**Product**
A folding director's chair at ordinary chair height, with armrests and a canvas seat and back.

**Who needs it and why**
- Film, studio and event crews carry chairs between sets and store them in vans.
- Rental firms replace worn covers and keep the frames.

**Use**
- Seat 400 to 510 mm above the floor, with at least 400 mm clear between the sides.
- Opens and folds by hand, without tools. The back cover may come off first.
- Stays open in use and stays folded when carried.
- Indoors or on dry outdoor sets. Must not scratch studio floors.
- Black frame, red covers.

**Size and mass**
- Folded, back cover off: at most 260 mm thick and 760 mm long.
- At most 7 kg.

**Loads**
- A 100 kg sitter.
- That sitter can push on the back with 240 N before the chair tips.
- The back takes 300 N without damage; feet may lift.
- Each armrest takes 350 N downward as the sitter rises.

**Must fit trade replacement covers**
- Seat: a loop along each side, round a 6.4 mm stick, held in the frame.
- Back: a sleeve at each side, for posts 25 to 32 mm thick on centres of 457 to 533 mm.

**Business**
- 5,000 chairs a year.
- Factory cost aim: €45, covers included.
- The maker is a general furniture firm. It has sewing, metalwork, woodworking, upholstery and finishing shops, and regular suppliers of castings, bent tube, plywood, plastics, pressings and hardware.

The designer's answer:

**What the sitter does to the frame**

I size for 10 to 15% more than the brief asks: 1,110 N on the seat, 330 N on the back and 400 N on an armrest.

The hardest moment comes when the sitter leans back until the front feet lift. Two rear feet then carry everything, about 584 N each with the chair's own weight. The back cloth also pulls its two posts toward each other, with an estimated 320 N each.

**Which way it folds**

The trade seat hangs between two side rails, so its cloth pulls them together. Side frames that fold fore and aft would need stiff bars across the chair to resist that. Legs that cross from side to side use the sitter's weight instead: it spreads the cross while the cloth closes it. They also bring the rails together for storage.

I take two glued frames, each with two legs, a stretcher and a rail. The inner one nests in the outer one. They turn on two rivets 235 mm above the floor, with the legs at 43 degrees.

The legs splay 6.5 degrees fore and aft. With a 100 kg sitter the chair tips at 1,039 N × 200 mm / 761 mm = 273 N on the back. Straight legs from the same pivots would tip at 225 N, below the target.

A leg is 22 × 40 mm beech. At the pivot hole the foot's upward load gives 584 N × 218 mm / 5,000 mm³ = 25 MPa, against about 105 MPa at which beech breaks.

**Keeping the cross open**

The cloth alone could hold the chair up. Balance about the pivot needs a cloth pull of 1.03 times the sitter's weight, so the cloth would have to hang at about 26 degrees. An empty chair would have only its own light weight to hold it open, and could close when moved.

So a folding brace spans the legs at the front and another at the rear. Each has two steel links, 24 × 3 mm, with 99.5 and 90.8 mm between holes. Their knee goes 3.7 mm past centre, where a bent tab on one link meets the edge of the other. A taut seat squeezes the brace and holds the knee on its stop. Lifting the knee releases it.

Two disc springs in each knee and each pivot, squeezed 0.2 mm, press with about 800 N. Their friction has to hold the chair folded.

The brace's thrust enters the leg through a steel spacer, 18 mm thick in the wood. The 8 mm rivet alone would bear on less than half that width. Beyond the leg the spacer is 14 mm thick, as a thicker one would meet the folded links at the rear.

**Arms that hang down**

Fixed arms and posts fail the storage length. Even on a 400 mm seat, a back that rises 400 mm above it makes 800 mm. So each arm frame hinges on its rail.

Raised, its runner rests on the seat's edge, which is the stop. The hinge pin lies outside the runner, so the pull of the back, and weight on all but the outer 17 mm or so of the armrest, press the runner down. The rail's hinge face slopes at 50 degrees. That lets the arm swing 220 degrees, and when the legs fold, the face turns to within about 2 degrees of upright. The arm then hangs along the legs.

The back cloth works the hinges hard: 320 N × 303 mm / 50 mm = 1.9 kN upward on each side, most of it at the rear. The leaves are therefore 2 mm S355MC strip, which also takes the tight curl round a 4 mm pin.

**Places for the covers**

A wrapped seat stick is 8.4 mm thick. Each rail has a 9.5 mm round groove under a 4 mm mouth, which passes two layers of cloth but not the stick. The seat slides in endwise while the base is half folded, and opening the base stretches it 5 mm.

The back posts stand on 505 mm centres. Under the sleeves they are 25 mm thick, the least that trade covers are made for; on thinner posts a spare back would hang slack. A 36 mm shoulder, 113 mm round, stops the chair's own sleeves, which are 84 mm round, and wider trade ones. A 27 mm shoulder would let any sleeve more than 85 mm round slip past.

**What €45 buys at 5,000 a year**

Cost settles the frame material. Metal tube would need separate grooved rails and joints for them. In beech a keyhole cutter routs the groove straight into the moulded rail. Cost also makes one leg per hand serve both frames: it has pivot and brace seats on both faces, so there are two drilling set-ups and not four.

- **Legs, rails, runners:** sawn from planed or moulded bar, then routed and drilled in jigs. Tenons and mortises have round ends, as the cutter leaves them.
- **Posts:** turned on a CNC lathe, with coves no tighter than the tool.
- **Armrests:** routed from both faces, with a flat underside to locate them.
- **Stretchers and sticks:** cut from dowel stock.
- **Links and hinge leaves:** stamped and bent in progressive dies, with holes clear of the bends, then plated.
- **Hinge pins and brace spacers:** cold headed from soft steel.
- **Glides and pivot spacers:** moulded in PA6, with draft and thin walls.
- **Covers:** cotton duck. The seat is woven to width, so its front and rear edges need no hems. The back is cut and bound with tape.

**Bought parts**

Semi-tubular rivets, disc springs, washers, screws, lost-head nails, binding tape, and the webbing and buckle of a strap are bought. The rivets are ordered by length; the rest are stock sizes.

**Order of assembly**

1. Lacquer the wood with its glue faces masked. Print the warning on the runners.
2. Glue and pin each leg frame by itself. Pass the inner one through the outer one askew and turn it square.
3. Slide the pivot spacers in from the side, through run-outs in the legs' seats. Set the pivot rivets.
4. Fit the brace spacers, the riveted link pairs and their end rivets. Screw on the glides.
5. Slide in the seat.
6. Glue each back post into its runner and the armrest into the post. Push the front post up through the runner into the armrest, and pin the joints.
7. Screw on the hinges and slip the back over the posts. Pack the strap with the chair.

**Check against the brief**

- **Seat height:** met when empty, 458 mm to the top of the taut seat against 400 to 510 mm; its height under a sitter is to be tested, and must be no more than 58 mm less.
- **Clear width:** met, 457 mm between the runners, the narrowest place, against 400 mm.
- **Opening without tools:** to be tested. Covers, arms, knees and strap need no tools, but the effort of locking and lifting the knees against a taut seat isn't known.
- **Staying open and folded:** to be tested. The knee locks past centre; the friction is only estimated. Nothing but their own weight keeps the folded arms down, and carried flat they would swing out. So a strap comes in the box: 20 mm webbing with a snap buckle, sewn to a fixed 485 mm round. It ties the two hanging back posts together, between the armrests and the shoulders. With both arms at their stops it needs 2 × 194 + 89 = 477 mm there, so it can't draw them further. To drop off over one shoulder at a time it would need 2 × 195 + (89 + 117) / 2 = 493 mm. Carried flat, the lower arm pulls on the upper one with only about 5 N.
- **Floors:** to be tested. Each foot stands on a smooth plastic rim.
- **Dry use and colours:** met, with black lacquer and red cotton; most of the steel is plated.
- **Folded size:** to be tested; estimated at 233 × 684 mm.
- **Mass:** to be tested; estimated at 6.0 kg.
- **Sitter of 100 kg:** to be tested. The leg bars have ample margin at the pivot. The front brace does not: with sitter and back load together it carries an estimated 1.9 kN, which would bring links of plain DC01 to about first yield on a new, taut seat. So the links are of S355MC, like the hinge leaves: it yields at 355 MPa or more, DC01 at 280 MPa or less. The thrust acts 18.5 mm from the middle of the wood, and presses the edge of the spacer's hole with 1,900 N / (18 × 19 mm²) × (1 + 6 × 18.5 / 19) = 38 MPa. A 14 mm spacer would make that 49 MPa, about all that beech bears there. All four spacers are alike in the wood, as the legs are shared.
- **Tipping:** missed in part. With the sitter's weight over the middle of the seat the chair tips at 273 N, but at less than 240 N if it lies more than about 25 mm behind that. The legs must stand further apart on their rails, at the same splay, by an amount to be tested with leaning sitters: each 10 mm at the rear feet adds 14 N.
- **Back at 300 N:** to be tested. At 330 N the inward pull alone puts 320 N × 277 mm / 1,340 mm³ = 66 MPa in a post's foot. The rearward push, and the holes of the nail and hinge screw in that foot, come on top and must be worked out before release. The rear legs' tenons are loaded about as highly. This is a light chair, not one for a 560 N contract test.
- **Armrest at 350 N:** to be tested. 400 N midway between the posts gives about 10 MPa in the armrest, but its thin rear tenon takes some of that bending. Weight on the outer edge is held only by the back cover. With the cover off, that or a slight outward push can swing the arm out and throw the sitter, so a warning not to sit in the chair without its back is printed in white on top of each runner. There it stays when the covers are replaced. But the hazard stays open: a catch must hold each raised arm.
- **Seat covers:** the loops fit, for a 6.4 mm stick wrapped in 1 mm cloth: its 8.4 mm goes into the 9.5 mm groove and can't leave by the 4 mm mouth. The width isn't shown to fit. The grooves are 476 mm apart, and too narrow a seat would keep the knees from locking, so bought seats must be measured before the grooves' places are fixed.
- **Back covers:** to be tested. The centres fit, and the posts are 25 mm thick under the sleeves. A sleeve for the thickest trade posts is at least 32 mm × π = 101 mm round, and the shoulders are 36 mm × π = 113 mm round. Whether that stops the loosest trade sleeves has to be tried on bought covers.
- **Cost:** not costed; parts and shop hours have yet to be priced against the €45. Beech bar, shared legs, stamped steel and stock hardware serve it.

One more weak spot: forcing a hanging arm past its stop can bend the hinge leaves, at an estimated 55 N or so on the post. Stiffer leaves, or a stop block on the rail, must take that push.

**Not yet safe to lean on**

The model that follows lacks the wider stance of the legs asked for under tipping, which must be sized and drawn before its release. So must the arms' catches and firmer stops. The strap and the warning aren't drawn either, but no chair may leave without them.

design.py (build123d, millimetres) builds the pieces and their assembly, and ends with product, the parts list, where each made piece names the folder of its shop programs. Its other words: bodies: what moves as one, the first standing still; joins: how the copies of a body hold; joints: a tree, each at 0 in the pose drawn; after: joints that move first; holds_by: the pair that keeps a setting, or hand, or load; loose: taken away before the rest moves; lifted: off the floor for this move; stops: copies that meet at the end of a range; loops: pins that close a linkage; order: each copy with the way it comes from, and how far; show: about six seconds of the product at work; set: formed after fitting; slings: cloth or cord fast to two bodies; carries: the load of its use; yearly: how many are made in a year; spec: the ratings, loads, sizes and flows of such a product; turn: leaves its place by turning.

FILE: design.py
"""Folding director's chair: crossed beech legs, two hinged arm frames, canvas seat and back."""
from math import acos, asin, cos, degrees, radians, sin, sqrt, tan

from build123d import *


# Leg frames. In a frame, X is the pivot axis, Y runs up the legs and Z across them.
PIVOT_Z = 235
SLOPE, SPLAY = 43, 6.5  # of the legs: to the floor, and fore or aft
OUTER_X, INNER_X = 185, 144  # middle of a leg at the pivot
LEG_T, LEG_W, LEG_R = 22, 40, 6
LEG_TOP, LEG_FOOT, TOE = 280, -318, 10  # shoulder, end, and the bevel on the end
TENON_T, TENON_W, TENON_L, TENON_Z = 16, 30, 24, -3  # leg into rail
GLUE, GLUE_ROOM = 0.1, 0.5  # play round a tenon and beyond its end
STRETCHER_D, STRETCHER_Y = 22, -178
STRETCHER_IN = 15
SEAT_D, SINK, SEAT_RUN = 22, 1.5, 15  # seats square to the rivets; the pivot's runs out sideways
SPACER_D = 21
GLIDE_D, GLIDE_H, GLIDE_RIM, GLIDE_TOP, GLIDE_Y = 30, 16, 4, 15, -218
GLIDE_SCREW, GLIDE_SCREW_Z = 25, 12.5
WALL, WEB, DRAFT = 2.5, 1.2, 1  # of the mouldings

# Semi-tubular rivets, rolled over lightly so that the joints turn. At pivots and knees each squeezes two disc springs to about 800 N.
RIVET_D, RIVET_HEAD, RIVET_HEAD_H, RIVET_BORE, RIVET_ROLL, RIVET_TAIL, PLAY = 8, 14, 2.4, 5.6, 12, 5, 0.2
WASHER_BORE, WASHER_D, WASHER_T = 8.4, 20, 1.5
DISC_D, DISC_T, DISC_FREE, DISC_SQUEEZE = 16, 0.9, 1.25, 0.2  # DIN 2093 A 16
DISC_H = DISC_FREE - DISC_SQUEEZE

# Seat rails and arm frames
RAIL_L, RAIL_TOP, EASE, END_EASE = 400, 456, 2, 1.5
BEVEL, BEVEL_L = 50, 46  # the face that takes the hinges: its slope, and how far it runs down from their pin
RAIL_OUT, RAIL_IN, RAIL_R = -22, 24, 8  # the face that takes the legs, in its frame, and the edge under the seat
GROOVE_Y, GROOVE_DEEP, GROOVE, MOUTH, LIP_R = 238, 8.5, 9.5, 4, 1.5  # keyhole groove for seat covers with 1/4 inch sticks
POST_Y = 252.5
RUNNER_Z, RUNNER_W, RUNNER_H, RUNNER_R, RUNNER_CORNER = 458, 48, 35, 6, 7
FRONT_X, FRONT_D = 146.5, 22
BACK_X, RAKE = -152, 15
FOOT_D, BACK_IN = 24, 33  # both posts' feet go through the runner, and are pressed flush with its underside
SWELL_D, SWELL_AT, SWELL_TO = 27, 110, 183  # heights along the back post, from the runner
SHOULDER_D, SHOULDER_FROM, SHOULDER_AT = 36, 190, 197  # stops trade sleeves made for posts of up to 32
COVE_D, COVE_AT, SLIM_D, SLIM_AT, THIN_D, THIN_AT = 18, 201, 25, 206, 25, 352
NECK_D, NECK_AT, KNOB_D, KNOB_AT, CROWN_D, POST_H = 16, 360, 22.5, 370, 19, 377
ARM_Z, ARM_T, ARM_R, ARM_EASE = 623, 19, 6, 3
ARM_REAR, ARM_NOSE, NOSE_R, NOSE_H = -171, 204, 38, 2
ARM_IN, ARM_TIP = 13, 24  # inner edge, and outer edge at the nose, from the line of the posts
ARM_EDGE = [(-160, 11, 40), (-85, 46, 110), (30, 44, 600), (145, ARM_TIP, 200)]  # x, y and radius where the outer edge turns
PEG_D, PEG_L, PEG_END = 14, 14, -190  # round tenons into and out of the armrest
NAIL, BRAD = (1.6, 30), (1.2, 20)  # lost-head nails; their pilots are drilled through the glued joints and not drawn
NAIL_IN = 7  # from the mouth of a joint

# Hinges. The back's canvas draws the posts inward, and so pulls hard on the rear pair.
HINGE_X, HINGE_Z, HINGE_L, LEAF_L, LEAF_R = 128, 452, 60, 35, 4
LEAF_T = 2
LEAF_GRADE = "S355MC, EN 10149-2"
SCREW_X, SCREW_AT, SHORT_AT = 21, 27, 15  # from the middle, and from the pin
UPPER_HOLES = [(-SCREW_X, -SCREW_AT), (SCREW_X, -SCREW_AT)]
LOWER_HOLES = [*UPPER_HOLES, (0, -SHORT_AT)]
KNUCKLE_FROM, KNUCKLE_TO = 6, 20.5  # the lower leaf's two knuckles, from the middle
KNUCKLE_PLAY, KNUCKLE_BORE, CURL, LEAF_BACK = 0.3, 4.2, 295, 4
PIN_D, PIN_HEAD, PIN_HEAD_H = 4, 6, 1.5
SCREW_D, SCREW_HEAD, SCREW_HEAD_H = 4.2, 8, 3.5  # pan heads in the upper leaf
WOOD_SCREW_D, COUNTERSINK = 4, 7  # countersunk heads in the lower leaf and the glides
RUNNER_SCREW, RAIL_SCREW, SHORT_SCREW = 38, 20, 16
SCREW_HOLE, PILOT, RUNNER_PILOT = 4.5, 3, 3.2

# Braces. A tab on one link stops the knee a little past centre, and the friction of its disc springs keeps it there, or folded.
BRACE_Y, BRACE_SPACER_D, STAND_D = 130, 18, 14  # the spacers are thinner beyond the leg, where the folded links pass
FLANGE_D, FLANGE_T = 21, 2  # each steel spacer has a flange in the leg's seat, and goes on through the leg
LINK_W, LINK_T = 24, 3  # of the same grade as the hinge leaves
PLAIN_L, STOP_L = 99.5, 90.8  # unequal, so that they fold clear of the splayed outer leg
TAB_FROM, TAB_TO, TAB_R, TAB_L = 12, 26, 1.5, 4  # the stop beyond the knee
KNEE_WASHER_D, KNEE_WASHER_T = 16, 1

# Canvas. The cut ends are overlocked and the loops lockstitched; the thread is not drawn
CLOTH, SEAM_GAP = 1, 0.05
SEAT_STRETCH, BACK_STRETCH = 5, 3  # each cover is drawn taut, and its seams are set so much closer
SEAT_DEPTH, SEAT_SEAM = 387, 25  # duck woven to this width: selvedges in place of hems
STICK_D, STICK_LIFT, LOOP_ANGLE = 6.4, 0.6, 45  # the seat draws its loops up against the groove's lips
BACK_AT, BACK_H, BACK_SEAM = 200, 154, 12
SLEEVE_D, SLEEVE_ANGLE = 25.85, 55  # a sleeve passes the knob, fits the post closely, and can't pass the shoulder
TAPE_W, TAPE_T = 25, 0.4  # the back's edges are bound from end to end in place of hems

BOTH = (1, -1)
MIN, MAX = (Align.CENTER, Align.CENTER, Align.MIN), (Align.CENTER, Align.CENTER, Align.MAX)
SIN, COS, LEAN = sin(radians(SLOPE)), cos(radians(SLOPE)), tan(radians(SPLAY))
OUTER = Location((0, 0, PIVOT_Z), (SLOPE, 0, 0))
UPRIGHT = OUTER.inverse()  # the chair's axes, seen from a frame


def frame_y(height, z):
    """How far up a frame a height over the floor lies, at z across the leg."""
    return (height - PIVOT_Z - z * COS) / SIN


def frame_z(height, y):
    return (height - PIVOT_Z - y * SIN) / COS


def folded(runs, thickness):
    """Section of a sheet that starts on the X axis, from runs of (straight, angle of the next bend, its inner radius)."""
    with BuildSketch() as section:
        with BuildLine():
            ends = []
            for upper in (False, True):
                at, way = Vector(0, upper * thickness), Vector(1, 0)
                for straight, angle, radius in runs:
                    at = Line(at, at + way * straight) @ 1
                    if angle:
                        bend = JernArc(at, way, radius + thickness * (upper == (angle < 0)), angle)
                        at, way = bend @ 1, bend % 1
                ends.append(at)
            Line(*ends)
            Line((0, 0), (0, thickness))
        make_face()
    return section.sketch


def round_corner(sketch, x, y, radius):
    fillet(sketch.vertices().sort_by_distance((x, y, 0))[0], radius)


# ---- Hinges: X is the pin, and a leaf's back lies on Z = 0

KNUCKLE_R = KNUCKLE_BORE / 2 + LEAF_T
HINGE_Y = POST_Y + RUNNER_W / 2 + KNUCKLE_R
UPPER_AT = [Location((x, HINGE_Y, HINGE_Z), (-90, 0, 0)) * Pos(0, 0, -KNUCKLE_R) for x in (-HINGE_X, HINGE_X)]
LOWER_AT = [Location((x, HINGE_Y, HINGE_Z), (BEVEL, 180, 0)) * Pos(0, 0, -KNUCKLE_R) for x in (-HINGE_X, HINGE_X)]
LOWER_KNUCKLES = [(-KNUCKLE_TO, -KNUCKLE_FROM), (KNUCKLE_FROM, KNUCKLE_TO)]
UPPER_KNUCKLES = [(-HINGE_L / 2, -KNUCKLE_TO - KNUCKLE_PLAY), (KNUCKLE_PLAY - KNUCKLE_FROM, KNUCKLE_FROM - KNUCKLE_PLAY), (KNUCKLE_TO + KNUCKLE_PLAY, HINGE_L / 2)]
CURL_RUNS = [(LEAF_BACK, CURL, KNUCKLE_BORE / 2)]
PROUD = WOOD_SCREW_D - COUNTERSINK / 2  # a countersunk head over its leaf


def leaf(holes, knuckles):
    with BuildPart() as plate:
        with BuildSketch() as outline:
            with Locations((0, -LEAF_L)):
                Rectangle(HINGE_L, LEAF_L - LEAF_BACK, align=(Align.CENTER, Align.MIN))
            fillet(outline.vertices().group_by(Axis.Y)[0], LEAF_R)
            with Locations(*holes):
                Circle(SCREW_HOLE / 2, mode=Mode.SUBTRACT)
        extrude(amount=LEAF_T)
        for start, end in knuckles:
            with BuildSketch(Plane.YZ.offset(start)), Locations((-LEAF_BACK, 0)):
                add(folded(CURL_RUNS, LEAF_T))
            extrude(amount=end - start)
    return plate.part


def make_upper_leaf():
    return leaf(UPPER_HOLES, UPPER_KNUCKLES)


def make_lower_leaf():
    with BuildPart() as plate:
        add(leaf(LOWER_HOLES, LOWER_KNUCKLES))
        with Locations(*[(x, y, LEAF_T) for x, y in LOWER_HOLES]):
            CounterSinkHole(SCREW_HOLE / 2, COUNTERSINK / 2, LEAF_T, 90)
    return plate.part


def make_hinge_pin():
    """Headed at one end, and upset at the other once it is in."""
    with BuildPart() as pin:
        Cylinder(PIN_HEAD / 2, HINGE_L + 2 * PIN_HEAD_H)
        fillet(pin.edges().filter_by(GeomType.CIRCLE), PIN_HEAD_H / 2)
        Cylinder(PIN_HEAD, HINGE_L, mode=Mode.SUBTRACT)
        Cylinder(PIN_D / 2, HINGE_L)
    return pin.part


# ---- Leg frames

FOOT = [(frame_y(GLIDE_H, -LEG_W / 2), -LEG_W / 2), (LEG_FOOT, frame_z(GLIDE_H, LEG_FOOT)), (LEG_FOOT, LEG_W / 2 - TOE), (LEG_FOOT + TOE, LEG_W / 2)]
SQUARE = Rot(0, 0, -SPLAY)  # a frame's axes, seen from its right leg
SOLE = UPRIGHT * Pos(0, GLIDE_Y, GLIDE_H)
SOLE_X = -SOLE.position.Y * LEAN
SEAT_X = LEG_T / 2 - SINK
SOCKET_X = STRETCHER_IN - LEG_T / 2 - STRETCHER_Y * LEAN
SEATS = [(0, RIVET_D + PLAY), (BRACE_Y, BRACE_SPACER_D)]  # place up the leg, and bore
ON_RAIL = Pos(0, -LEG_TOP, 0) * UPRIGHT  # the chair's axes, seen from a rail
LOWER_SCREWS = list(zip(LOWER_HOLES, (RAIL_SCREW, RAIL_SCREW, SHORT_SCREW)))
RAIL_PILOTS = [(ON_RAIL * at * Pos(*hole), length - LEAF_T) for at in LOWER_AT for hole, length in LOWER_SCREWS]


def make_right_leg():
    """The bar runs along Y; all that is cut in it is square to the pivot axis."""
    with BuildPart() as leg:
        with BuildSketch(Plane.XZ):
            RectangleRounded(LEG_T, LEG_W, LEG_R)
        extrude(amount=LEG_W - LEG_FOOT, both=True)
        with BuildSketch(Plane.YZ.rotated((0, 0, -SPLAY))):
            Polygon((LEG_TOP, -LEG_W), (LEG_TOP, LEG_W), (FOOT[-1][0], LEG_W), *FOOT[::-1], (FOOT[0][0], -LEG_W), align=None)
        extrude(amount=3 * LEG_T, both=True, mode=Mode.INTERSECT)
        with BuildSketch(Plane.XZ.rotated((0, 0, -SPLAY)).offset(-LEG_TOP)), Locations((-LEG_TOP * LEAN, TENON_Z)):
            SlotOverall(TENON_W - GLUE, TENON_T - GLUE, rotation=90)
        extrude(amount=-TENON_L)
        for side in BOTH:  # seats on both faces, so that one leg serves either frame
            for y, bore in SEATS:
                with Locations(SQUARE * Location((side * LEG_T / 2 - y * LEAN, y, 0), (0, side * 90, 0))):
                    CounterBoreHole(bore / 2, SEAT_D / 2, SINK, LEG_T)
            with BuildSketch(Plane(SQUARE * Location((side * SEAT_X, 0, 0), (0, side * 90, 0)))):  # the pivot spacer's way in, level when the chair is open
                with Locations((SEAT_RUN * SIN, side * SEAT_RUN * COS)):
                    SlotCenterPoint((0, 0), (SEAT_RUN * SIN, side * SEAT_RUN * COS), SEAT_D)
            extrude(amount=2 * SINK, mode=Mode.SUBTRACT)
        with Locations(SQUARE * Location((SOCKET_X - STRETCHER_IN, STRETCHER_Y, 0), (0, -90, 0))):
            Hole(STRETCHER_D / 2, STRETCHER_IN)
        with Locations(SQUARE * Pos(SOLE_X, 0, 0) * SOLE):
            Hole(PILOT / 2, GLIDE_SCREW)
    return leg.part


def make_left_leg():
    return make_right_leg().mirror(Plane.YZ)


def stretcher(leg_x):
    with BuildPart() as rod:
        Cylinder((STRETCHER_D - GLUE) / 2, 2 * (leg_x + SOCKET_X - GLUE_ROOM))
    return rod.part


def make_long_stretcher():
    return stretcher(OUTER_X)


def make_short_stretcher():
    return stretcher(INNER_X)


def rail_section():
    """Square to the legs where they enter, level under the seat, and bevelled for the hinges."""
    nose = (LOWER_AT[0].position.Z - RAIL_TOP) / sin(radians(BEVEL))
    bevel = [tuple((ON_RAIL * LOWER_AT[0] * Pos(0, -down)).position)[1:] for down in (BEVEL_L, nose)]
    edge = (frame_y(RAIL_TOP, RAIL_IN) - LEG_TOP, RAIL_IN)
    with BuildSketch() as section:
        Polygon((0, RAIL_IN), (0, RAIL_OUT), *bevel, edge, align=None)
        corners = section.vertices().sort_by_distance((*edge, 0))
        fillet(corners[1:], EASE)
        round_corner(section, *edge, RAIL_R)
    return section.sketch


def groove_section():
    """A round bore under a mouth with rounded lips, at its place in the rail's section."""
    with BuildSketch() as groove:
        Circle(GROOVE / 2)
        Rectangle(MOUTH, GROOVE_DEEP, align=(Align.CENTER, Align.MIN))
        with Locations((0, GROOVE_DEEP)):
            Rectangle(GROOVE, MOUTH, align=(Align.CENTER, Align.MIN))
        fillet([v for v in groove.vertices() if abs(v.X) < MOUTH], LIP_R)
    return Location(tuple((ON_RAIL * Pos(0, GROOVE_Y, RAIL_TOP - GROOVE_DEEP)).position)[1:], -SLOPE) * groove.sketch


def rail(leg_x):
    with BuildPart() as bar:
        with BuildSketch(Plane.YZ):
            add(rail_section())
        extrude(amount=RAIL_L / 2, both=True)
        fillet(bar.faces().filter_by(Axis.X).edges(), END_EASE)
        with BuildSketch(Plane.YZ):
            add(groove_section())
        extrude(amount=RAIL_L, both=True, mode=Mode.SUBTRACT)
        with BuildSketch(Plane.XZ), Locations((0, TENON_Z)), GridLocations(2 * (leg_x - LEG_TOP * LEAN), 0, 2, 1):
            SlotOverall(TENON_W, TENON_T, rotation=90)
        extrude(amount=-TENON_L - GLUE_ROOM, mode=Mode.SUBTRACT)
        for at, depth in RAIL_PILOTS:
            with Locations(at):
                Hole(PILOT / 2, depth)
    return bar.part


def make_left_rail():
    return rail(OUTER_X)


def make_right_rail():
    return rail(INNER_X)


SPACER_L = OUTER_X - INNER_X - 2 * SEAT_X


def make_pivot_spacer():
    """Cored from both ends."""
    with BuildPart() as spacer:
        with BuildSketch():
            Circle(SPACER_D / 2)
            Circle(WASHER_BORE / 2, mode=Mode.SUBTRACT)
        extrude(amount=SPACER_L / 2, taper=DRAFT)
        with BuildSketch(Plane.XY.offset(WEB / 2)):
            Circle(SPACER_D / 2 - WALL)
            Circle(WASHER_BORE / 2 + WALL, mode=Mode.SUBTRACT)
        extrude(amount=SPACER_L / 2, taper=-DRAFT, mode=Mode.SUBTRACT)
        fillet(spacer.edges().filter_by(GeomType.CIRCLE).group_by(Axis.Z)[1], WALL / 5)
        mirror(about=Plane.XY)
    return spacer.part


def make_glide():
    """A dome on a rim, cored from below round its countersunk screw."""
    r, top, hole, lean = GLIDE_D / 2, GLIDE_TOP / 2, SCREW_HOLE / 2, GLIDE_RIM * tan(radians(2 * DRAFT))
    with BuildPart() as glide:
        with BuildSketch(Plane.XZ):
            with BuildLine():
                rim = Polyline((r - WALL - lean, GLIDE_RIM), (r - WALL, 0), (r, 0), (r - lean, GLIDE_RIM))
                seat = Polyline((top, GLIDE_H), (hole, GLIDE_H), (hole + 0.05, GLIDE_SCREW_Z + WOOD_SCREW_D - hole - 0.05),
                                (WOOD_SCREW_D, GLIDE_SCREW_Z), (top - 0.5, GLIDE_SCREW_Z))
                RadiusArc(rim @ 1, seat @ 0, -r)
                RadiusArc(seat @ 1, rim @ 0, r - WALL)
            make_face()
        revolve(axis=Axis.Z)
    return glide.part


# ---- Arm frames

RUNNER_TOP = RUNNER_Z + RUNNER_H
POST_AT = Location((BACK_X, 0, RUNNER_TOP), (0, -RAKE, 0))
PEG_AT = Location((PEG_END - GLUE_ROOM, 0, ARM_Z + ARM_T / 2), (0, 90, 0))
RUNNER_PILOTS = [Pos(0, -POST_Y, -RUNNER_Z) * at * Pos(*hole) for at in UPPER_AT for hole in UPPER_HOLES]  # two are drilled on through the glued posts
NOSE_X = ARM_NOSE - sqrt(NOSE_R**2 - (NOSE_R - ARM_T + NOSE_H) ** 2)


def make_left_runner():
    with BuildPart() as runner:
        with BuildSketch():
            RectangleRounded(RAIL_L, RUNNER_W, RUNNER_CORNER)
        extrude(amount=RUNNER_H)
        fillet(runner.edges().group_by(Axis.Z)[-1], RUNNER_R)
        fillet(runner.edges().group_by(Axis.Z)[0], EASE)
        with Locations((FRONT_X, 0, 0), Pos(0, 0, -RUNNER_Z) * POST_AT):
            Hole(FOOT_D / 2)
        with Locations(*RUNNER_PILOTS):
            Hole(RUNNER_PILOT / 2, RUNNER_SCREW)
    return runner.part


def make_right_runner():
    return make_left_runner().mirror(Plane.XZ)


def back_post_section():
    """Foot, swell, shoulder, cove, the shank for the back's sleeve, neck and knob."""
    foot, neck, crown = (FOOT_D - GLUE) / 2, (NECK_D / 2, NECK_AT), (CROWN_D / 2, POST_H)
    shoulder, cove, slim = (SHOULDER_D / 2, SHOULDER_AT), (COVE_D / 2, COVE_AT), (SLIM_D / 2, SLIM_AT)
    with BuildSketch() as section:
        with BuildLine():
            Polyline(crown, (0, POST_H), (0, -BACK_IN), (foot, -BACK_IN), (foot, NAIL_IN), (SWELL_D / 2, SWELL_AT),
                     (SWELL_D / 2, SWELL_TO), (SHOULDER_D / 2, SHOULDER_FROM), shoulder, cove, slim, (THIN_D / 2, THIN_AT), neck)
            ThreePointArc(neck, (KNOB_D / 2, KNOB_AT), crown)
        make_face()
        for corner, radius in ((shoulder, 2 * EASE), (cove, EASE), (slim, EASE), (neck, EASE)):
            round_corner(section, *corner, radius)
    return section.sketch


def make_back_post():
    with BuildPart() as post:
        with BuildSketch(Plane.XZ):
            add(back_post_section())
        revolve(axis=Axis.Z)
        with Locations(POST_AT.inverse() * PEG_AT):
            Cylinder(PEG_D / 2, SWELL_D, align=MIN, mode=Mode.SUBTRACT)
    return post.part


def front_post_section():
    """Peg, shank and foot. The lacquered shank passes freely up through the runner; the thicker foot follows on a cone and is glued in."""
    peg, shank, foot, tip = (PEG_D - GLUE) / 2, FRONT_D / 2, (FOOT_D - GLUE) / 2, PEG_L - GLUE_ROOM
    top, end = RUNNER_TOP - ARM_Z, RUNNER_Z - ARM_Z
    with BuildSketch() as section:
        Polygon((0, tip), (0, end), (foot, end), (foot, top), (shank, top + EASE), (shank, 0), (peg, 0), (peg, tip - EASE / 2), (peg - EASE / 2, tip), align=None)
    return section.sketch


def make_front_post():
    with BuildPart() as post:
        with BuildSketch(Plane.XZ):
            add(front_post_section())
        revolve(axis=Axis.Z)
    return post.part


def arm_plan(beyond=0):
    rear, nose = PEG_END - beyond, ARM_NOSE + beyond
    with BuildSketch() as plan:
        Polygon((rear, -ARM_IN), (nose, -ARM_IN), (nose, ARM_TIP), *[turn[:2] for turn in ARM_EDGE[::-1]], (rear, ARM_EDGE[0][1]), align=None)
        for turn in ARM_EDGE:
            round_corner(plan, *turn)
    return plan.sketch

def make_left_armrest():
    peg, reach = (PEG_D - GLUE) / 2, 2 * NOSE_R
    with BuildPart() as underside:
        extrude(arm_plan(), NOSE_R)
        fillet([e for e in underside.edges().group_by(Axis.Z)[0] if abs((e % 0.5).X) > 0.1], ARM_EASE)
    with BuildPart() as arm:
        extrude(arm_plan(NOSE_R).moved(Pos(0, 0, -ARM_R)), NOSE_R)
        with BuildSketch(Plane.XZ), Locations((NOSE_X, ARM_T - NOSE_R)):  # the top runs down over the nose
            Circle(NOSE_R)
            Rectangle(RAIL_L, NOSE_R, align=(Align.MAX, Align.MIN))
        extrude(amount=reach, both=True, mode=Mode.INTERSECT)
        fillet([e for e in arm.edges() if e.center().Z > ARM_R and abs((e % 0.5).X) > 0.1], ARM_R)
        add(underside.part, mode=Mode.INTERSECT)
        with BuildSketch(Plane.XY.offset(ARM_T / 2)):  # the rear end is coned down to its tenon
            Polygon((PEG_END, 0), (RAIL_L, 0), (RAIL_L, peg + reach), (ARM_REAR + reach, peg + reach), (ARM_REAR, peg), (PEG_END, peg), align=None)
        revolve(axis=Axis((0, 0, ARM_T / 2), (1, 0, 0)), mode=Mode.INTERSECT)
        with Locations((FRONT_X, 0, 0)):
            Hole(PEG_D / 2, PEG_L)
    return arm.part


def make_right_armrest():
    return make_left_armrest().mirror(Plane.XZ)


# ---- Braces: a link's knee is at the origin, and its leg's rivet on the -X side


def knee_angle(span):
    """How far out of line the links are when their ends are so far apart."""
    return acos((span**2 - PLAIN_L**2 - STOP_L**2) / (2 * PLAIN_L * STOP_L))


BRACE_SPAN = 2 * BRACE_Y * COS
OVER_CENTRE = knee_angle(BRACE_SPAN)
TAB_Y = LINK_W / 2 / cos(OVER_CENTRE) + TAB_TO * tan(OVER_CENTRE)  # the other link's edge, when locked
TAB_RUNS = [(TAB_Y - TAB_R, 90, TAB_R), (TAB_L, 0, 0)]
KNEE_T = 2 * LINK_T + KNEE_WASHER_T
FRONT_SPACER = (SPACER_L - KNEE_T) / 2
REAR_SPACER = FRONT_SPACER + LINK_T + KNEE_WASHER_T  # both braces face forward, so at the rear each link lies further from its leg


def link(length, beyond):
    with BuildPart() as bar:
        with BuildSketch():
            SlotCenterPoint(((beyond - length) / 2, 0), (beyond, 0), LINK_W)
            with Locations((0, 0), (-length, 0)):
                Circle((RIVET_D + PLAY) / 2, mode=Mode.SUBTRACT)
        extrude(amount=LINK_T)
    return bar.part


def make_plain_link():
    return link(PLAIN_L, 0)

def make_stop_link():
    with BuildPart() as bar:
        add(link(STOP_L, TAB_TO))
        with BuildSketch(Plane.YZ.offset(TAB_FROM)):
            add(folded(TAB_RUNS, LINK_T))
        extrude(amount=TAB_TO - TAB_FROM)
    return bar.part


def brace_spacer(length):
    """Stands so far off the leg's seat. It carries the brace's thrust into the wood, and the rivet is set against it."""
    with BuildPart() as spacer:
        Cylinder((BRACE_SPACER_D - GLUE) / 2, 2 * SEAT_X, align=MAX)
        Cylinder(FLANGE_D / 2, FLANGE_T, align=MIN)
        Cylinder(STAND_D / 2, length, align=MIN)
        Hole((RIVET_D + PLAY) / 2)
    return spacer.part


def make_front_spacer():
    return brace_spacer(FRONT_SPACER)


def make_rear_spacer():
    return brace_spacer(REAR_SPACER)


# ---- Canvas: the runs go from the middle of a panel, round its loop, to the end of the seam


def teardrop(radius, angle, gap):
    """A sewn loop: the length of its straight flank, and how far its centre lies from the seam."""
    a, wrap, neck = radians(angle), radius + CLOTH / 2, 1.5 * CLOTH
    flank = (wrap * cos(a) - neck * (1 - cos(a)) - (CLOTH + gap) / 2) / sin(a)
    return flank, (wrap + neck) * sin(a) + flank * cos(a)


LOOP_R = STICK_D / 2
STICK_Z = RAIL_TOP - GROOVE_DEEP + STICK_LIFT
LOOP_FLANK, LOOP_DROP = teardrop(LOOP_R, LOOP_ANGLE, SEAM_GAP)
LOOP_NECK = RAIL_TOP - CLOTH - STICK_Z - LOOP_DROP
SEAT_RUNS = [(GROOVE_Y - 2 * CLOTH - SEAM_GAP / 2, -90, 2 * CLOTH + SEAM_GAP), (LOOP_NECK, LOOP_ANGLE, CLOTH),
             (LOOP_FLANK, -180 - 2 * LOOP_ANGLE, LOOP_R), (LOOP_FLANK, LOOP_ANGLE, CLOTH), (LOOP_NECK, 90, CLOTH), (SEAT_SEAM, 0, 0)]
BACK_GAP = 2 * TAPE_T + SEAM_GAP
SLEEVE_FLANK, SLEEVE_DROP = teardrop(SLEEVE_D / 2, SLEEVE_ANGLE, BACK_GAP)
BACK_RUNS = [(POST_Y - SLEEVE_DROP, SLEEVE_ANGLE, CLOTH), (SLEEVE_FLANK, -180 - 2 * SLEEVE_ANGLE, SLEEVE_D / 2),
             (SLEEVE_FLANK, SLEEVE_ANGLE, CLOTH), (BACK_SEAM, 0, 0)]


def canvas(runs, depth):
    with BuildPart() as panel:
        with BuildSketch(Plane.XZ):
            add(folded(runs, CLOTH))
        extrude(amount=depth / 2, both=True)
        mirror(about=Plane.YZ)
    return panel.part


def make_seat_canvas():
    return canvas(SEAT_RUNS, SEAT_DEPTH)


def make_back_canvas():
    return canvas(BACK_RUNS, BACK_H)


def make_seat_stick():
    with BuildPart() as stick:
        Cylinder(STICK_D / 2, SEAT_DEPTH)
    return stick.part


# ---- Bought parts


def make_back_binding():
    """Cotton tape, folded over the edge that lies on Y = 0."""
    with BuildPart() as tape:
        with BuildSketch(Plane.XZ.offset(-TAPE_T)), Locations((0, -TAPE_T)):
            add(folded([(straight, angle, radius - TAPE_T) for straight, angle, radius in BACK_RUNS], CLOTH + 2 * TAPE_T))
        extrude(amount=TAPE_W / 2)
        with BuildSketch(Plane.XZ):
            add(folded(BACK_RUNS, CLOTH))
        extrude(amount=TAPE_W, mode=Mode.SUBTRACT)
        mirror(about=Plane.YZ)
    return tape.part


def make_rivet(grip):
    """As set: the oval head stands on Z = 0, and the hollow tip is rolled over beyond the grip."""
    r, head, bore, roll = RIVET_D / 2, RIVET_HEAD / 2, RIVET_BORE / 2, RIVET_ROLL / 2
    with BuildPart() as rivet:
        with BuildSketch(Plane.XZ):
            with BuildLine():
                shank = Polyline((head, RIVET_HEAD_H / 4), (head, 0), (r, 0), (r, -grip), (roll, -grip))
                core = Polyline((bore, -grip), (0, bore - grip), (0, RIVET_HEAD_H))
                TangentArc(shank @ 1, core @ 0, tangent=(0, -1))
                TangentArc(core @ 1, shank @ 0, tangent=(1, 0))
            make_face()
        revolve(axis=Axis.Z)
    return rivet.part


def make_disc_spring():
    """As fitted, standing on its outer edge."""
    r, bore = DISC_D / 2, (RIVET_D + PLAY) / 2
    with BuildPart() as disc:
        with BuildSketch(Plane.XZ):
            Polygon((r, 0), (r, DISC_T), (bore, DISC_H), (bore, DISC_H - DISC_T), align=None)
        revolve(axis=Axis.Z)
    return disc.part


def make_washer(d, height):
    with BuildPart() as ring:
        Cylinder(d / 2, height, align=MIN)
        Hole(WASHER_BORE / 2)
    return ring.part


def make_runner_screw():
    with BuildPart() as screw:
        Cylinder(SCREW_HEAD / 2, SCREW_HEAD_H, align=MIN)
        fillet(screw.edges().sort_by(Axis.Z)[-1], SCREW_HEAD_H / 2)
        with Locations((0, 0, SCREW_HEAD_H)), PolarLocations(0, 2, angular_range=180):
            Box(SCREW_D, 0.9, SCREW_HEAD_H, mode=Mode.SUBTRACT)
        Cylinder(SCREW_D / 2, RUNNER_SCREW - 0.8 * SCREW_D, align=MAX)
        with Locations((0, 0, -RUNNER_SCREW)):
            Cone(0.1 * SCREW_D, SCREW_D / 2, 0.8 * SCREW_D, align=MIN)
    return screw.part


def make_wood_screw(length, d=WOOD_SCREW_D):
    with BuildPart() as screw:
        with BuildSketch(Plane.XZ):
            Polygon((0, 0), (0, -length), (0.15, -length), (d / 2, 1.2 * d - length), (d / 2, -d / 2), (d, 0), align=None)
        revolve(axis=Axis.Z)
        with PolarLocations(0, 2, angular_range=180):
            Box(d, 0.9, d, mode=Mode.SUBTRACT)
    return screw.part


def make_nail(d, length):
    with BuildPart() as nail:
        with BuildSketch(Plane.XZ):
            Polygon((0, 0), (0, -length), (d / 2, 1.6 * d - length), (d / 2, -1.1 * d), (0.75 * d, -d / 2), (0.75 * d, 0), align=None)
        revolve(axis=Axis.Z)
    return nail.part


# ---- Places. 1 is the front, or the sitter's left; -1 the rear, or the sitter's right.

SIDES = (Rot(0, 0, 0), Rot(0, 0, 180))
INNER = SIDES[1] * OUTER
LEGS = [(frame * Pos(s * x, 0, 0), s) for frame, x in ((OUTER, OUTER_X), (INNER, INNER_X)) for s in BOTH]
GLIDES = [at * Pos(s * SOLE_X, 0, 0) * SOLE * Pos(0, 0, -GLIDE_H) for at, s in LEGS]
GAP_X = (OUTER_X + INNER_X) / 2
PIVOT_T = SPACER_L + 4 * SEAT_X + 2 * WASHER_T
BRACE_X, BRACE_Z = GAP_X - BRACE_Y * LEAN, PIVOT_Z + BRACE_Y * SIN
KNEE_Y = (STOP_L**2 - PLAIN_L**2) / (2 * BRACE_SPAN)
KNEE_Z = BRACE_Z - PLAIN_L * STOP_L * sin(OVER_CENTRE) / BRACE_SPAN
PIVOT_GRIP, KNEE_GRIP = PIVOT_T + 2 * DISC_H, KNEE_T + 2 * DISC_H
BRACE_GRIP = WASHER_T + 2 * SEAT_X + LINK_T  # without the spacer
BACK_PLACE = POST_AT * Location((BACK_GAP / 2, 0, BACK_AT + BACK_H / 2), (0, 90, 90))
RUNNER_NAILS = [(x, RUNNER_W / 2, RUNNER_TOP - NAIL_IN) for x in (FRONT_X, BACK_X + NAIL_IN * tan(radians(RAKE)))]
ARM_NAILS = [(FRONT_X, ARM_IN, ARM_Z + NAIL_IN), (PEG_END + NAIL_IN, FOOT_D / 2, ARM_Z + ARM_T / 2)]


def fore_aft(end, x, y, z):
    """A place whose Z points out at the front or the rear, x from the middle."""
    return Location((end * x, y, z), (0, end * 90, 0))


def link_at(x, side):
    """A link whose leg lies on that side of the knee."""
    return Location(Plane((x, KNEE_Y, KNEE_Z), (0, KNEE_Y - side * BRACE_SPAN / 2, KNEE_Z - BRACE_Z), (1, 0, 0)))


def brace_seats(end):
    """Where a brace's spacers stand on the outer and the inner leg, with Z toward the link."""
    return [fore_aft(end, x - BRACE_Y * LEAN, s * BRACE_SPAN / 2, BRACE_Z) * Rot(90 + 90 * s, 0, 0) * Pos(0, 0, SEAT_X)
            for s, x in ((1, OUTER_X), (-1, INNER_X))]


if __name__ == "__main__":
    right_leg, left_leg, glide, glide_screw = make_right_leg(), make_left_leg(), make_glide(), make_wood_screw(GLIDE_SCREW)
    back_post, front_post, stick, binding = make_back_post(), make_front_post(), make_seat_stick(), make_back_binding()
    plain_link, stop_link, front_spacer, rear_spacer = make_plain_link(), make_stop_link(), make_front_spacer(), make_rear_spacer()
    upper_leaf, lower_leaf, pin = make_upper_leaf(), make_lower_leaf(), make_hinge_pin()
    runner_screw, rail_screw, short_screw = make_runner_screw(), make_wood_screw(RAIL_SCREW), make_wood_screw(SHORT_SCREW)
    nail, brad, washer, disc = make_nail(*NAIL), make_nail(*BRAD), make_washer(WASHER_D, WASHER_T), make_disc_spring()
    pivot_rivet, pivot_spacer = make_rivet(PIVOT_GRIP), make_pivot_spacer()
    front_rivet, rear_rivet = make_rivet(BRACE_GRIP + FRONT_SPACER), make_rivet(BRACE_GRIP + REAR_SPACER)
    knee_rivet, knee_washer = make_rivet(KNEE_GRIP), make_washer(KNEE_WASHER_D, KNEE_WASHER_T)
    assembly = Compound(children=[
        *[at * Rot(0, 0, SPLAY) * right_leg for at, s in LEGS if s > 0],  # Right leg
        *[at * Rot(0, 0, -SPLAY) * left_leg for at, s in LEGS if s < 0],  # Left leg
        OUTER * fore_aft(1, 0, STRETCHER_Y, 0) * make_long_stretcher(),  # Long stretcher-1
        INNER * fore_aft(1, 0, STRETCHER_Y, 0) * make_short_stretcher(),  # Short stretcher-1
        OUTER * Pos(0, LEG_TOP, 0) * make_left_rail(),  # Left rail-1
        INNER * Pos(0, LEG_TOP, 0) * make_right_rail(),  # Right rail-1
        *[at * glide for at in GLIDES],  # Glide
        *[at * Location((0, 0, GLIDE_SCREW_Z), (180, 0, 0)) * glide_screw for at in GLIDES],  # Glide screw
        *[fore_aft(e, GAP_X, 0, PIVOT_Z) * pivot_spacer for e in BOTH],  # Pivot spacer
        *[fore_aft(e, GAP_X + PIVOT_GRIP / 2, 0, PIVOT_Z) * pivot_rivet for e in BOTH],  # Pivot rivet
        *[fore_aft(e, GAP_X + x, 0, PIVOT_Z) * washer for x in (PIVOT_T / 2 - WASHER_T, -PIVOT_T / 2) for e in BOTH],  # Pivot washer
        *[fore_aft(e, GAP_X, 0, PIVOT_Z) * Rot(turn, 0, 0) * Pos(0, 0, PIVOT_T / 2) * disc for turn in (0, 180) for e in BOTH],  # Pivot spring
        *[link_at(e * BRACE_X + KNEE_WASHER_T / 2, 1) * plain_link for e in BOTH],  # Plain link
        *[link_at(e * BRACE_X - KNEE_T / 2, -1) * stop_link for e in BOTH],  # Stop link
        *[link_at(e * BRACE_X + KNEE_GRIP / 2, 1) * knee_rivet for e in BOTH],  # Knee rivet
        *[link_at(e * BRACE_X, 1) * Rot(turn, 0, 0) * Pos(0, 0, KNEE_T / 2) * disc for turn in (0, 180) for e in BOTH],  # Knee spring
        *[link_at(e * BRACE_X - KNEE_WASHER_T / 2, 1) * knee_washer for e in BOTH],  # Knee washer
        *[at * front_spacer for at in brace_seats(1)],  # Front spacer
        *[at * rear_spacer for at in brace_seats(-1)],  # Rear spacer
        *[at * Pos(0, 0, FRONT_SPACER + LINK_T) * front_rivet for at in brace_seats(1)],  # Front rivet
        *[at * Pos(0, 0, REAR_SPACER + LINK_T) * rear_rivet for at in brace_seats(-1)],  # Rear rivet
        *[brace_seats(e)[k] * Pos(0, 0, LINK_T - BRACE_GRIP) * washer for k in (0, 1) for e in BOTH],  # Brace washer
        Location((0, 0, RAIL_TOP + CLOTH + SEAM_GAP), (0, 0, 90)) * make_seat_canvas(),  # Seat canvas-1
        *[fore_aft(1, 0, s * GROOVE_Y, STICK_Z) * stick for s in BOTH],  # Seat stick
        Pos(0, POST_Y, RUNNER_Z) * make_left_runner(),  # Left runner-1
        Pos(0, -POST_Y, RUNNER_Z) * make_right_runner(),  # Right runner-1
        *[Pos(0, s * POST_Y, 0) * POST_AT * back_post for s in BOTH],  # Back post
        *[Pos(FRONT_X, s * POST_Y, ARM_Z) * front_post for s in BOTH],  # Front post
        Pos(0, POST_Y, ARM_Z) * make_left_armrest(),  # Left armrest-1
        Pos(0, -POST_Y, ARM_Z) * make_right_armrest(),  # Right armrest-1
        BACK_PLACE * make_back_canvas(),  # Back canvas-1
        *[BACK_PLACE * side * Pos(0, BACK_H / 2) * binding for side in SIDES],  # Back binding
        *[side * at * upper_leaf for side in SIDES for at in UPPER_AT],  # Upper leaf
        *[side * at * lower_leaf for side in SIDES for at in LOWER_AT],  # Lower leaf
        *[side * fore_aft(1, x, HINGE_Y, HINGE_Z) * pin for side in SIDES for x in (-HINGE_X, HINGE_X)],  # Hinge pin
        *[side * at * Pos(*hole, LEAF_T) * runner_screw for side in SIDES for at in UPPER_AT for hole in UPPER_HOLES],  # Runner screw
        *[side * at * Pos(*hole, LEAF_T + PROUD) * rail_screw for side in SIDES for at in LOWER_AT for hole in LOWER_HOLES[:2]],  # Rail screw
        *[side * at * Pos(*LOWER_HOLES[2], LEAF_T + PROUD) * short_screw for side in SIDES for at in LOWER_AT],  # Short screw
        *[at * Pos(-s * LEG_TOP * LEAN, LEG_TOP + NAIL_IN, RAIL_IN) * nail for at, s in LEGS],  # Rail nail
        *[at * Location((s * (SOCKET_X - NAIL_IN), STRETCHER_Y, -LEG_W / 2), (180, 0, 0)) * nail for at, s in LEGS],  # Stretcher nail
        *[Location((x, s * (POST_Y - y), z), (s * 90, 0, 0)) * nail for s in BOTH for x, y, z in RUNNER_NAILS],  # Runner nail
        *[Location((x, s * (POST_Y - y), z), (s * 90, 0, 0)) * brad for s in BOTH for x, y, z in ARM_NAILS],  # Arm nail
    ])

# ---- Product

X, POST_AXIS = [1, 0, 0], [-sin(radians(RAKE)), 0, cos(radians(RAKE))]
FOLD = 2 * (90 - SLOPE) - degrees(asin((LEG_W + STRETCHER_D - GLUE) / 2 / -STRETCHER_Y))  # until the inner legs meet the long stretcher
KNEE_UP = degrees(OVER_CENTRE + knee_angle(2 * BRACE_Y * cos(radians(SLOPE + FOLD / 2))))
ARM_DOWN = 270 - BEVEL + degrees((KNUCKLE_BORE - SCREW_HEAD_H - PROUD) / SCREW_AT)  # until the leaves shut on the screw heads, with the arm along its legs
ARM_HUNG, BACK_OFF, RED = 180, 200, "#f01840 fabric"


def share(n, each, *names):
    """The copies that go to side n, if each side takes so many."""
    return [f"{name}-{k}" for name in names for k in range(each * (n - 1) + 1, each * n + 1)]


def put(names, way, travel):
    return {"put": names, "from": list(way), "travel": travel}


def made(material, finish, *names):
    return {name: {"folder": name.lower().replace(" ", "_"), "material": material, "finish": finish} for name in names}


def bought_nail(d, length):
    return {"bought": f"nail {d} x {length}, lost head {1.5 * d:.1f}, steel", "material": "mild steel wire", "finish": "bright steel"}


def bought_rivet(grip):
    return {"bought": f"semi-tubular rivet {RIVET_D} x {round(grip + RIVET_TAIL)}, oval head, steel, grips {grip:g}", "material": "zinc steel", "finish": "zinc steel", "set": True}


def leg_frame(n, s, rod, top):
    """Order of assembly and glued joints of the outer (1) or inner (2) frame."""
    legs = share(n, 1, "Right leg", "Left leg")
    steps = [{"put": [rod]}, put(legs[:1], (s, 0, 0), 30), put(legs[1:], (-s, 0, 0), 30), put([top], (0, s * COS, SIN), 40),
             put(share(n, 2, "Rail nail"), (0, -s * SIN, COS), 40), put(share(n, 2, "Stretcher nail"), (0, s * SIN, -COS), 40)]
    return steps, [[leg, other, "glue"] for leg in legs for other in (rod, top)]


def arm_frame(n, s, hand):
    """Order of assembly and glued joints of the left (1) or right (2) arm."""
    posts, bars = share(n, 1, "Back post", "Front post"), [f"{hand} runner-1", f"{hand} armrest-1"]
    steps = [{"put": bars[:1]}, put(posts[:1], POST_AXIS, 40), put(bars[1:], X, 30), put(posts[1:], (0, 0, -1), 190),
             put(share(n, 2, "Runner nail", "Arm nail"), (0, -s, 0), 40)]
    return steps, [[post, bar, "glue"] for post in posts for bar in bars]


def fit_rivets(n, e, end):
    """The pivot and the brace at the front (1) or rear (2)."""
    out, inward = (e, 0, 0), (-e, 0, 0)
    knee = [{"put": [f"Stop link-{n}"]}, put([f"Knee spring-{n + 2}"], (-1, 0, 0), 20),
            *[put([f"{name}-{n}"], X, 20) for name in ("Knee washer", "Plain link", "Knee spring", "Knee rivet")]]
    return [put([f"Pivot spacer-{n}"], (0, -1, 0), 70), put([f"Pivot washer-{n}"], out, 10), put([f"Pivot washer-{n + 2}"], inward, 10),
            put([f"Pivot spring-{n}"], out, 10), put([f"Pivot spring-{n + 2}"], inward, 10), put([f"Pivot rivet-{n}"], out, 80),
            put([f"{end} spacer-1"], inward, 30), put([f"{end} spacer-2"], out, 30), {"group": f"brace {n}", "steps": knee}, put([f"@brace {n}"], (0, 0, 1), 50),
            put([f"Brace washer-{n}"], out, 10), put([f"Brace washer-{n + 2}"], inward, 10), put([f"{end} rivet-1"], inward, 50), put([f"{end} rivet-2"], out, 50)]


def hang_arm(n, s, frame):
    steps = [{"group": f"arm {n}", "steps": frame}, put([f"@arm {n}"], (0, 0, 1), 30)]
    for k in (2 * n - 1, 2 * n):
        hinge = [{"put": [f"Lower leaf-{k}"]}, put([f"Upper leaf-{k}"], (0, s, 0), 20), put([f"Hinge pin-{k}"], (s, 0, 0), 70)]
        steps += [{"group": f"hinge {k}", "steps": hinge}, put([f"@hinge {k}"], (0, s, 0), 30)]
    return steps + [put(share(n, 4, "Runner screw"), (0, s, 0), 50),
                    put(share(n, 4, "Rail screw") + share(n, 2, "Short screw"), (0, s * sin(radians(BEVEL)), -cos(radians(BEVEL))), 30)]


def frame_body(n, steps):
    fittings = share(n, 2, "Glide", "Glide screw", "Lower leaf", "Short screw", "Pivot washer", "Pivot spring", "Brace washer")
    fittings += share(n, 1, "Front spacer", "Rear spacer", "Front rivet", "Rear rivet")
    return [name for step in steps for name in step["put"]] + fittings + share(n, 4, "Rail screw")


def arm_body(n, steps):
    return [name for step in steps for name in step["put"]] + share(n, 2, "Upper leaf", "Hinge pin") + share(n, 4, "Runner screw")


outer_steps, outer_joins = leg_frame(1, 1, "Long stretcher-1", "Left rail-1")
inner_steps, inner_joins = leg_frame(2, -1, "Short stretcher-1", "Right rail-1")
left_steps, left_joins = arm_frame(1, 1, "Left")
right_steps, right_joins = arm_frame(2, -1, "Right")
BRACES, INNER_LEGS = (("front", 1), ("rear", -1)), [0, -COS, SIN]
DISC = {"bought": f"disc spring DIN 2093 A, {DISC_D} x {RIVET_D + PLAY} x {DISC_T}, 1010 N", "material": "spring steel 51CrV4", "finish": "phosphated, dark grey"}

WASHER = {"bought": f"large or penny washer M{RIVET_D}, {WASHER_D} x {WASHER_T}, zinc steel", "material": "zinc steel", "finish": "zinc steel"}

product = {
    "name": "Folding director's chair",
    "yearly": 5000,
    "pieces": {
        # The wood is lacquered before it is glued, with its glue faces masked
        **made("beech", "black paint", "Right leg", "Left leg", "Long stretcher", "Short stretcher", "Left rail", "Right rail",
               "Left runner", "Right runner", "Back post", "Front post", "Left armrest", "Right armrest"),
        **made("beech", "beech", "Seat stick"),
        **made("fabric", RED, "Seat canvas", "Back canvas"),
        **made("structural steel S355", "nickel", "Upper leaf", "Lower leaf"),
        **made("structural steel S355", "zinc steel", "Plain link", "Stop link"),
        **made("cold-heading steel C10C", "zinc steel", "Front spacer", "Rear spacer"),
        **made("PA6", "black plastic", "Glide", "Pivot spacer"),
        "Hinge pin": {"folder": "hinge_pin", "material": "cold-heading steel C10C", "finish": "nickel", "set": True},
        "Runner screw": {"bought": f"TAPPING {SCREW_D}x{RUNNER_SCREW}"},
        "Rail screw": {"bought": f"WOOD {WOOD_SCREW_D}x{RAIL_SCREW}"},
        "Short screw": {"bought": f"WOOD {WOOD_SCREW_D}x{SHORT_SCREW}"},
        "Glide screw": {"bought": f"WOOD {WOOD_SCREW_D}x{GLIDE_SCREW}"},
        "Pivot rivet": bought_rivet(PIVOT_GRIP), "Knee rivet": bought_rivet(KNEE_GRIP),
        "Front rivet": bought_rivet(BRACE_GRIP + FRONT_SPACER), "Rear rivet": bought_rivet(BRACE_GRIP + REAR_SPACER),
        "Pivot washer": WASHER, "Brace washer": WASHER, "Pivot spring": DISC, "Knee spring": DISC,
        "Knee washer": {"bought": f"plastic washer M{RIVET_D}, {WASHER_BORE} x {KNEE_WASHER_D} x {KNEE_WASHER_T}, thin, nylon", "material": "pa6", "finish": "natural white nylon"},
        "Back binding": {"bought": f"cotton binding tape {TAPE_W} x {TAPE_T}", "material": "fabric", "finish": RED},
        "Rail nail": bought_nail(*NAIL), "Stretcher nail": bought_nail(*NAIL), "Runner nail": bought_nail(*NAIL), "Arm nail": bought_nail(*BRAD),
    },

    "bodies": {
        "outer frame": frame_body(1, outer_steps) + share(1, 2, "Pivot rivet", "Pivot spacer"),
        "inner frame": frame_body(2, inner_steps),
        "left arm": arm_body(1, left_steps),
        "right arm": arm_body(2, right_steps),
        "front plain link": share(1, 1, "Plain link", "Knee rivet", "Knee washer", "Knee spring"),
        "rear plain link": share(2, 1, "Plain link", "Knee rivet", "Knee washer", "Knee spring"),
        "front stop link": ["Stop link-1", "Knee spring-3"],
        "rear stop link": ["Stop link-2", "Knee spring-4"],
        "back": ["Back canvas-1", *share(1, 2, "Back binding")],
        "left stick": ["Seat stick-1"],
        "right stick": ["Seat stick-2"],
    },
    "joins": outer_joins + inner_joins + left_joins + right_joins + [[f"Hinge pin-{n}", f"Upper leaf-{n}", "stake"] for n in range(1, 5)]
    + [[tape, "Back canvas-1", "sew"] for tape in share(1, 2, "Back binding")],
    "joints": [
        {"name": "back", "type": "slide", "on": "outer frame", "moves": "back", "at": [BACK_X, POST_Y, RUNNER_TOP], "axis": POST_AXIS, "range": [0, BACK_OFF], "loose": True},
        # The sticks lie loose in their loops, gripped by the seat's pull; they stay in when the chair folds
        *[{"name": name, "type": "slide", "on": frame, "moves": name, "at": [0, s * GROOVE_Y, STICK_Z], "axis": X, "range": [0, RAIL_L], "loose": True}
          for name, frame, s in (("left stick", "outer frame", 1), ("right stick", "inner frame", -1))],
        {"name": "left arm", "type": "hinge", "on": "outer frame", "moves": "left arm", "at": [0, HINGE_Y, HINGE_Z], "axis": [-1, 0, 0], "range": [0, ARM_DOWN], "holds_by": "hand"},
        {"name": "right arm", "type": "hinge", "on": "inner frame", "moves": "right arm", "at": [0, -HINGE_Y, HINGE_Z], "axis": X, "range": [0, ARM_DOWN], "holds_by": "hand"},
        {"name": "fold", "type": "hinge", "on": "outer frame", "moves": "inner frame", "at": [0, 0, PIVOT_Z], "axis": [-1, 0, 0], "lifted": True},
        *[{"name": f"{end} brace", "type": "hinge", "on": "outer frame", "moves": f"{end} plain link", "at": [e * BRACE_X, BRACE_SPAN / 2, BRACE_Z], "axis": [-1, 0, 0]} for end, e in BRACES],
        {"name": "front knee", "type": "hinge", "on": "front plain link", "moves": "front stop link", "at": [BRACE_X, KNEE_Y, KNEE_Z], "axis": X, "range": [0, KNEE_UP], "lifted": True,
         "holds_by": ["Knee washer-1", "Stop link-1"], "after": {"left arm": ARM_HUNG, "right arm": ARM_HUNG}},
        {"name": "rear knee", "type": "hinge", "on": "rear plain link", "moves": "rear stop link", "at": [-BRACE_X, KNEE_Y, KNEE_Z], "axis": X,
         "holds_by": ["Knee washer-2", "Stop link-2"]},
    ],
    "loops": [{"between": [f"{end} stop link", "inner frame"], "at": [e * BRACE_X, -BRACE_SPAN / 2, BRACE_Z], "axis": X} for end, e in BRACES],
    "stops": [{"joint": "front knee", "at": KNEE_UP, "between": ["Right leg-2", "Long stretcher-1"]},
              {"joint": "front knee", "at": 0, "between": ["Stop link-1", "Plain link-1"]},
              {"joint": "left arm", "at": 0, "between": ["Left runner-1", "Seat canvas-1"]},
              {"joint": "right arm", "at": 0, "between": ["Right runner-1", "Seat canvas-1"]},
              {"joint": "left arm", "at": ARM_DOWN, "between": ["Rail screw-2", "Runner screw-1"]},
              {"joint": "right arm", "at": ARM_DOWN, "between": ["Rail screw-6", "Runner screw-5"]}],
    "slings": [["Seat canvas-1", "outer frame", "inner frame"]],
    "order": [
        # Each leg frame is glued up flat by itself. The inner one passes through the outer one askew, and is then turned square.
        *outer_steps, {"group": "inner frame", "steps": inner_steps},
        {**put(["@inner frame"], INNER_LEGS, 600), "turn": {"at": [0, 0, PIVOT_Z], "axis": INNER_LEGS, "angle": 42}},
        *fit_rivets(1, 1, "Front"), *fit_rivets(2, -1, "Rear"), put(share(1, 4, "Glide"), (0, 0, -1), 20), put(share(1, 4, "Glide screw"), (0, 0, -1), 40),
        # The seat slides in while the base is half folded, and opening the base stretches it
        {"group": "seat", "steps": [{"put": ["Seat canvas-1"]}, put(share(1, 2, "Seat stick"), X, RAIL_L)]}, put(["@seat"], X, RAIL_L),
        *hang_arm(1, 1, left_steps), *hang_arm(2, -1, right_steps),
        {"group": "back", "steps": [{"put": ["Back canvas-1"]}, put(["Back binding-1"], POST_AXIS, TAPE_W), put(["Back binding-2"], [-a for a in POST_AXIS], TAPE_W)]},
        put(["@back"], POST_AXIS, BACK_OFF),
    ],
    "show": [{"move": {"back": BACK_OFF}, "seconds": 0.8},
             {"move": {"left arm": ARM_HUNG, "right arm": ARM_HUNG}, "seconds": 1.2},
             {"move": {"front knee": KNEE_UP, "left arm": ARM_DOWN, "right arm": ARM_DOWN}, "seconds": 1.5},
             {"move": {"front knee": 0, "left arm": ARM_HUNG, "right arm": ARM_HUNG}, "seconds": 1.2},
             {"move": {"left arm": 0, "right arm": 0}, "seconds": 1},
             {"move": {"back": 0}, "seconds": 0.8}],
    "carries": [{"on": ["Seat canvas-1"], "newtons": 1110}],
    "spec": {"size": [490, 600, 860],
             "loads": [{"on": "Back canvas-1", "newtons": 330, "way": [-1, 0, 0]}, {"on": "Left armrest-1", "newtons": 400, "way": [0, 0, -1], "at": [FRONT_X, POST_Y, ARM_Z + ARM_T]}]},
}
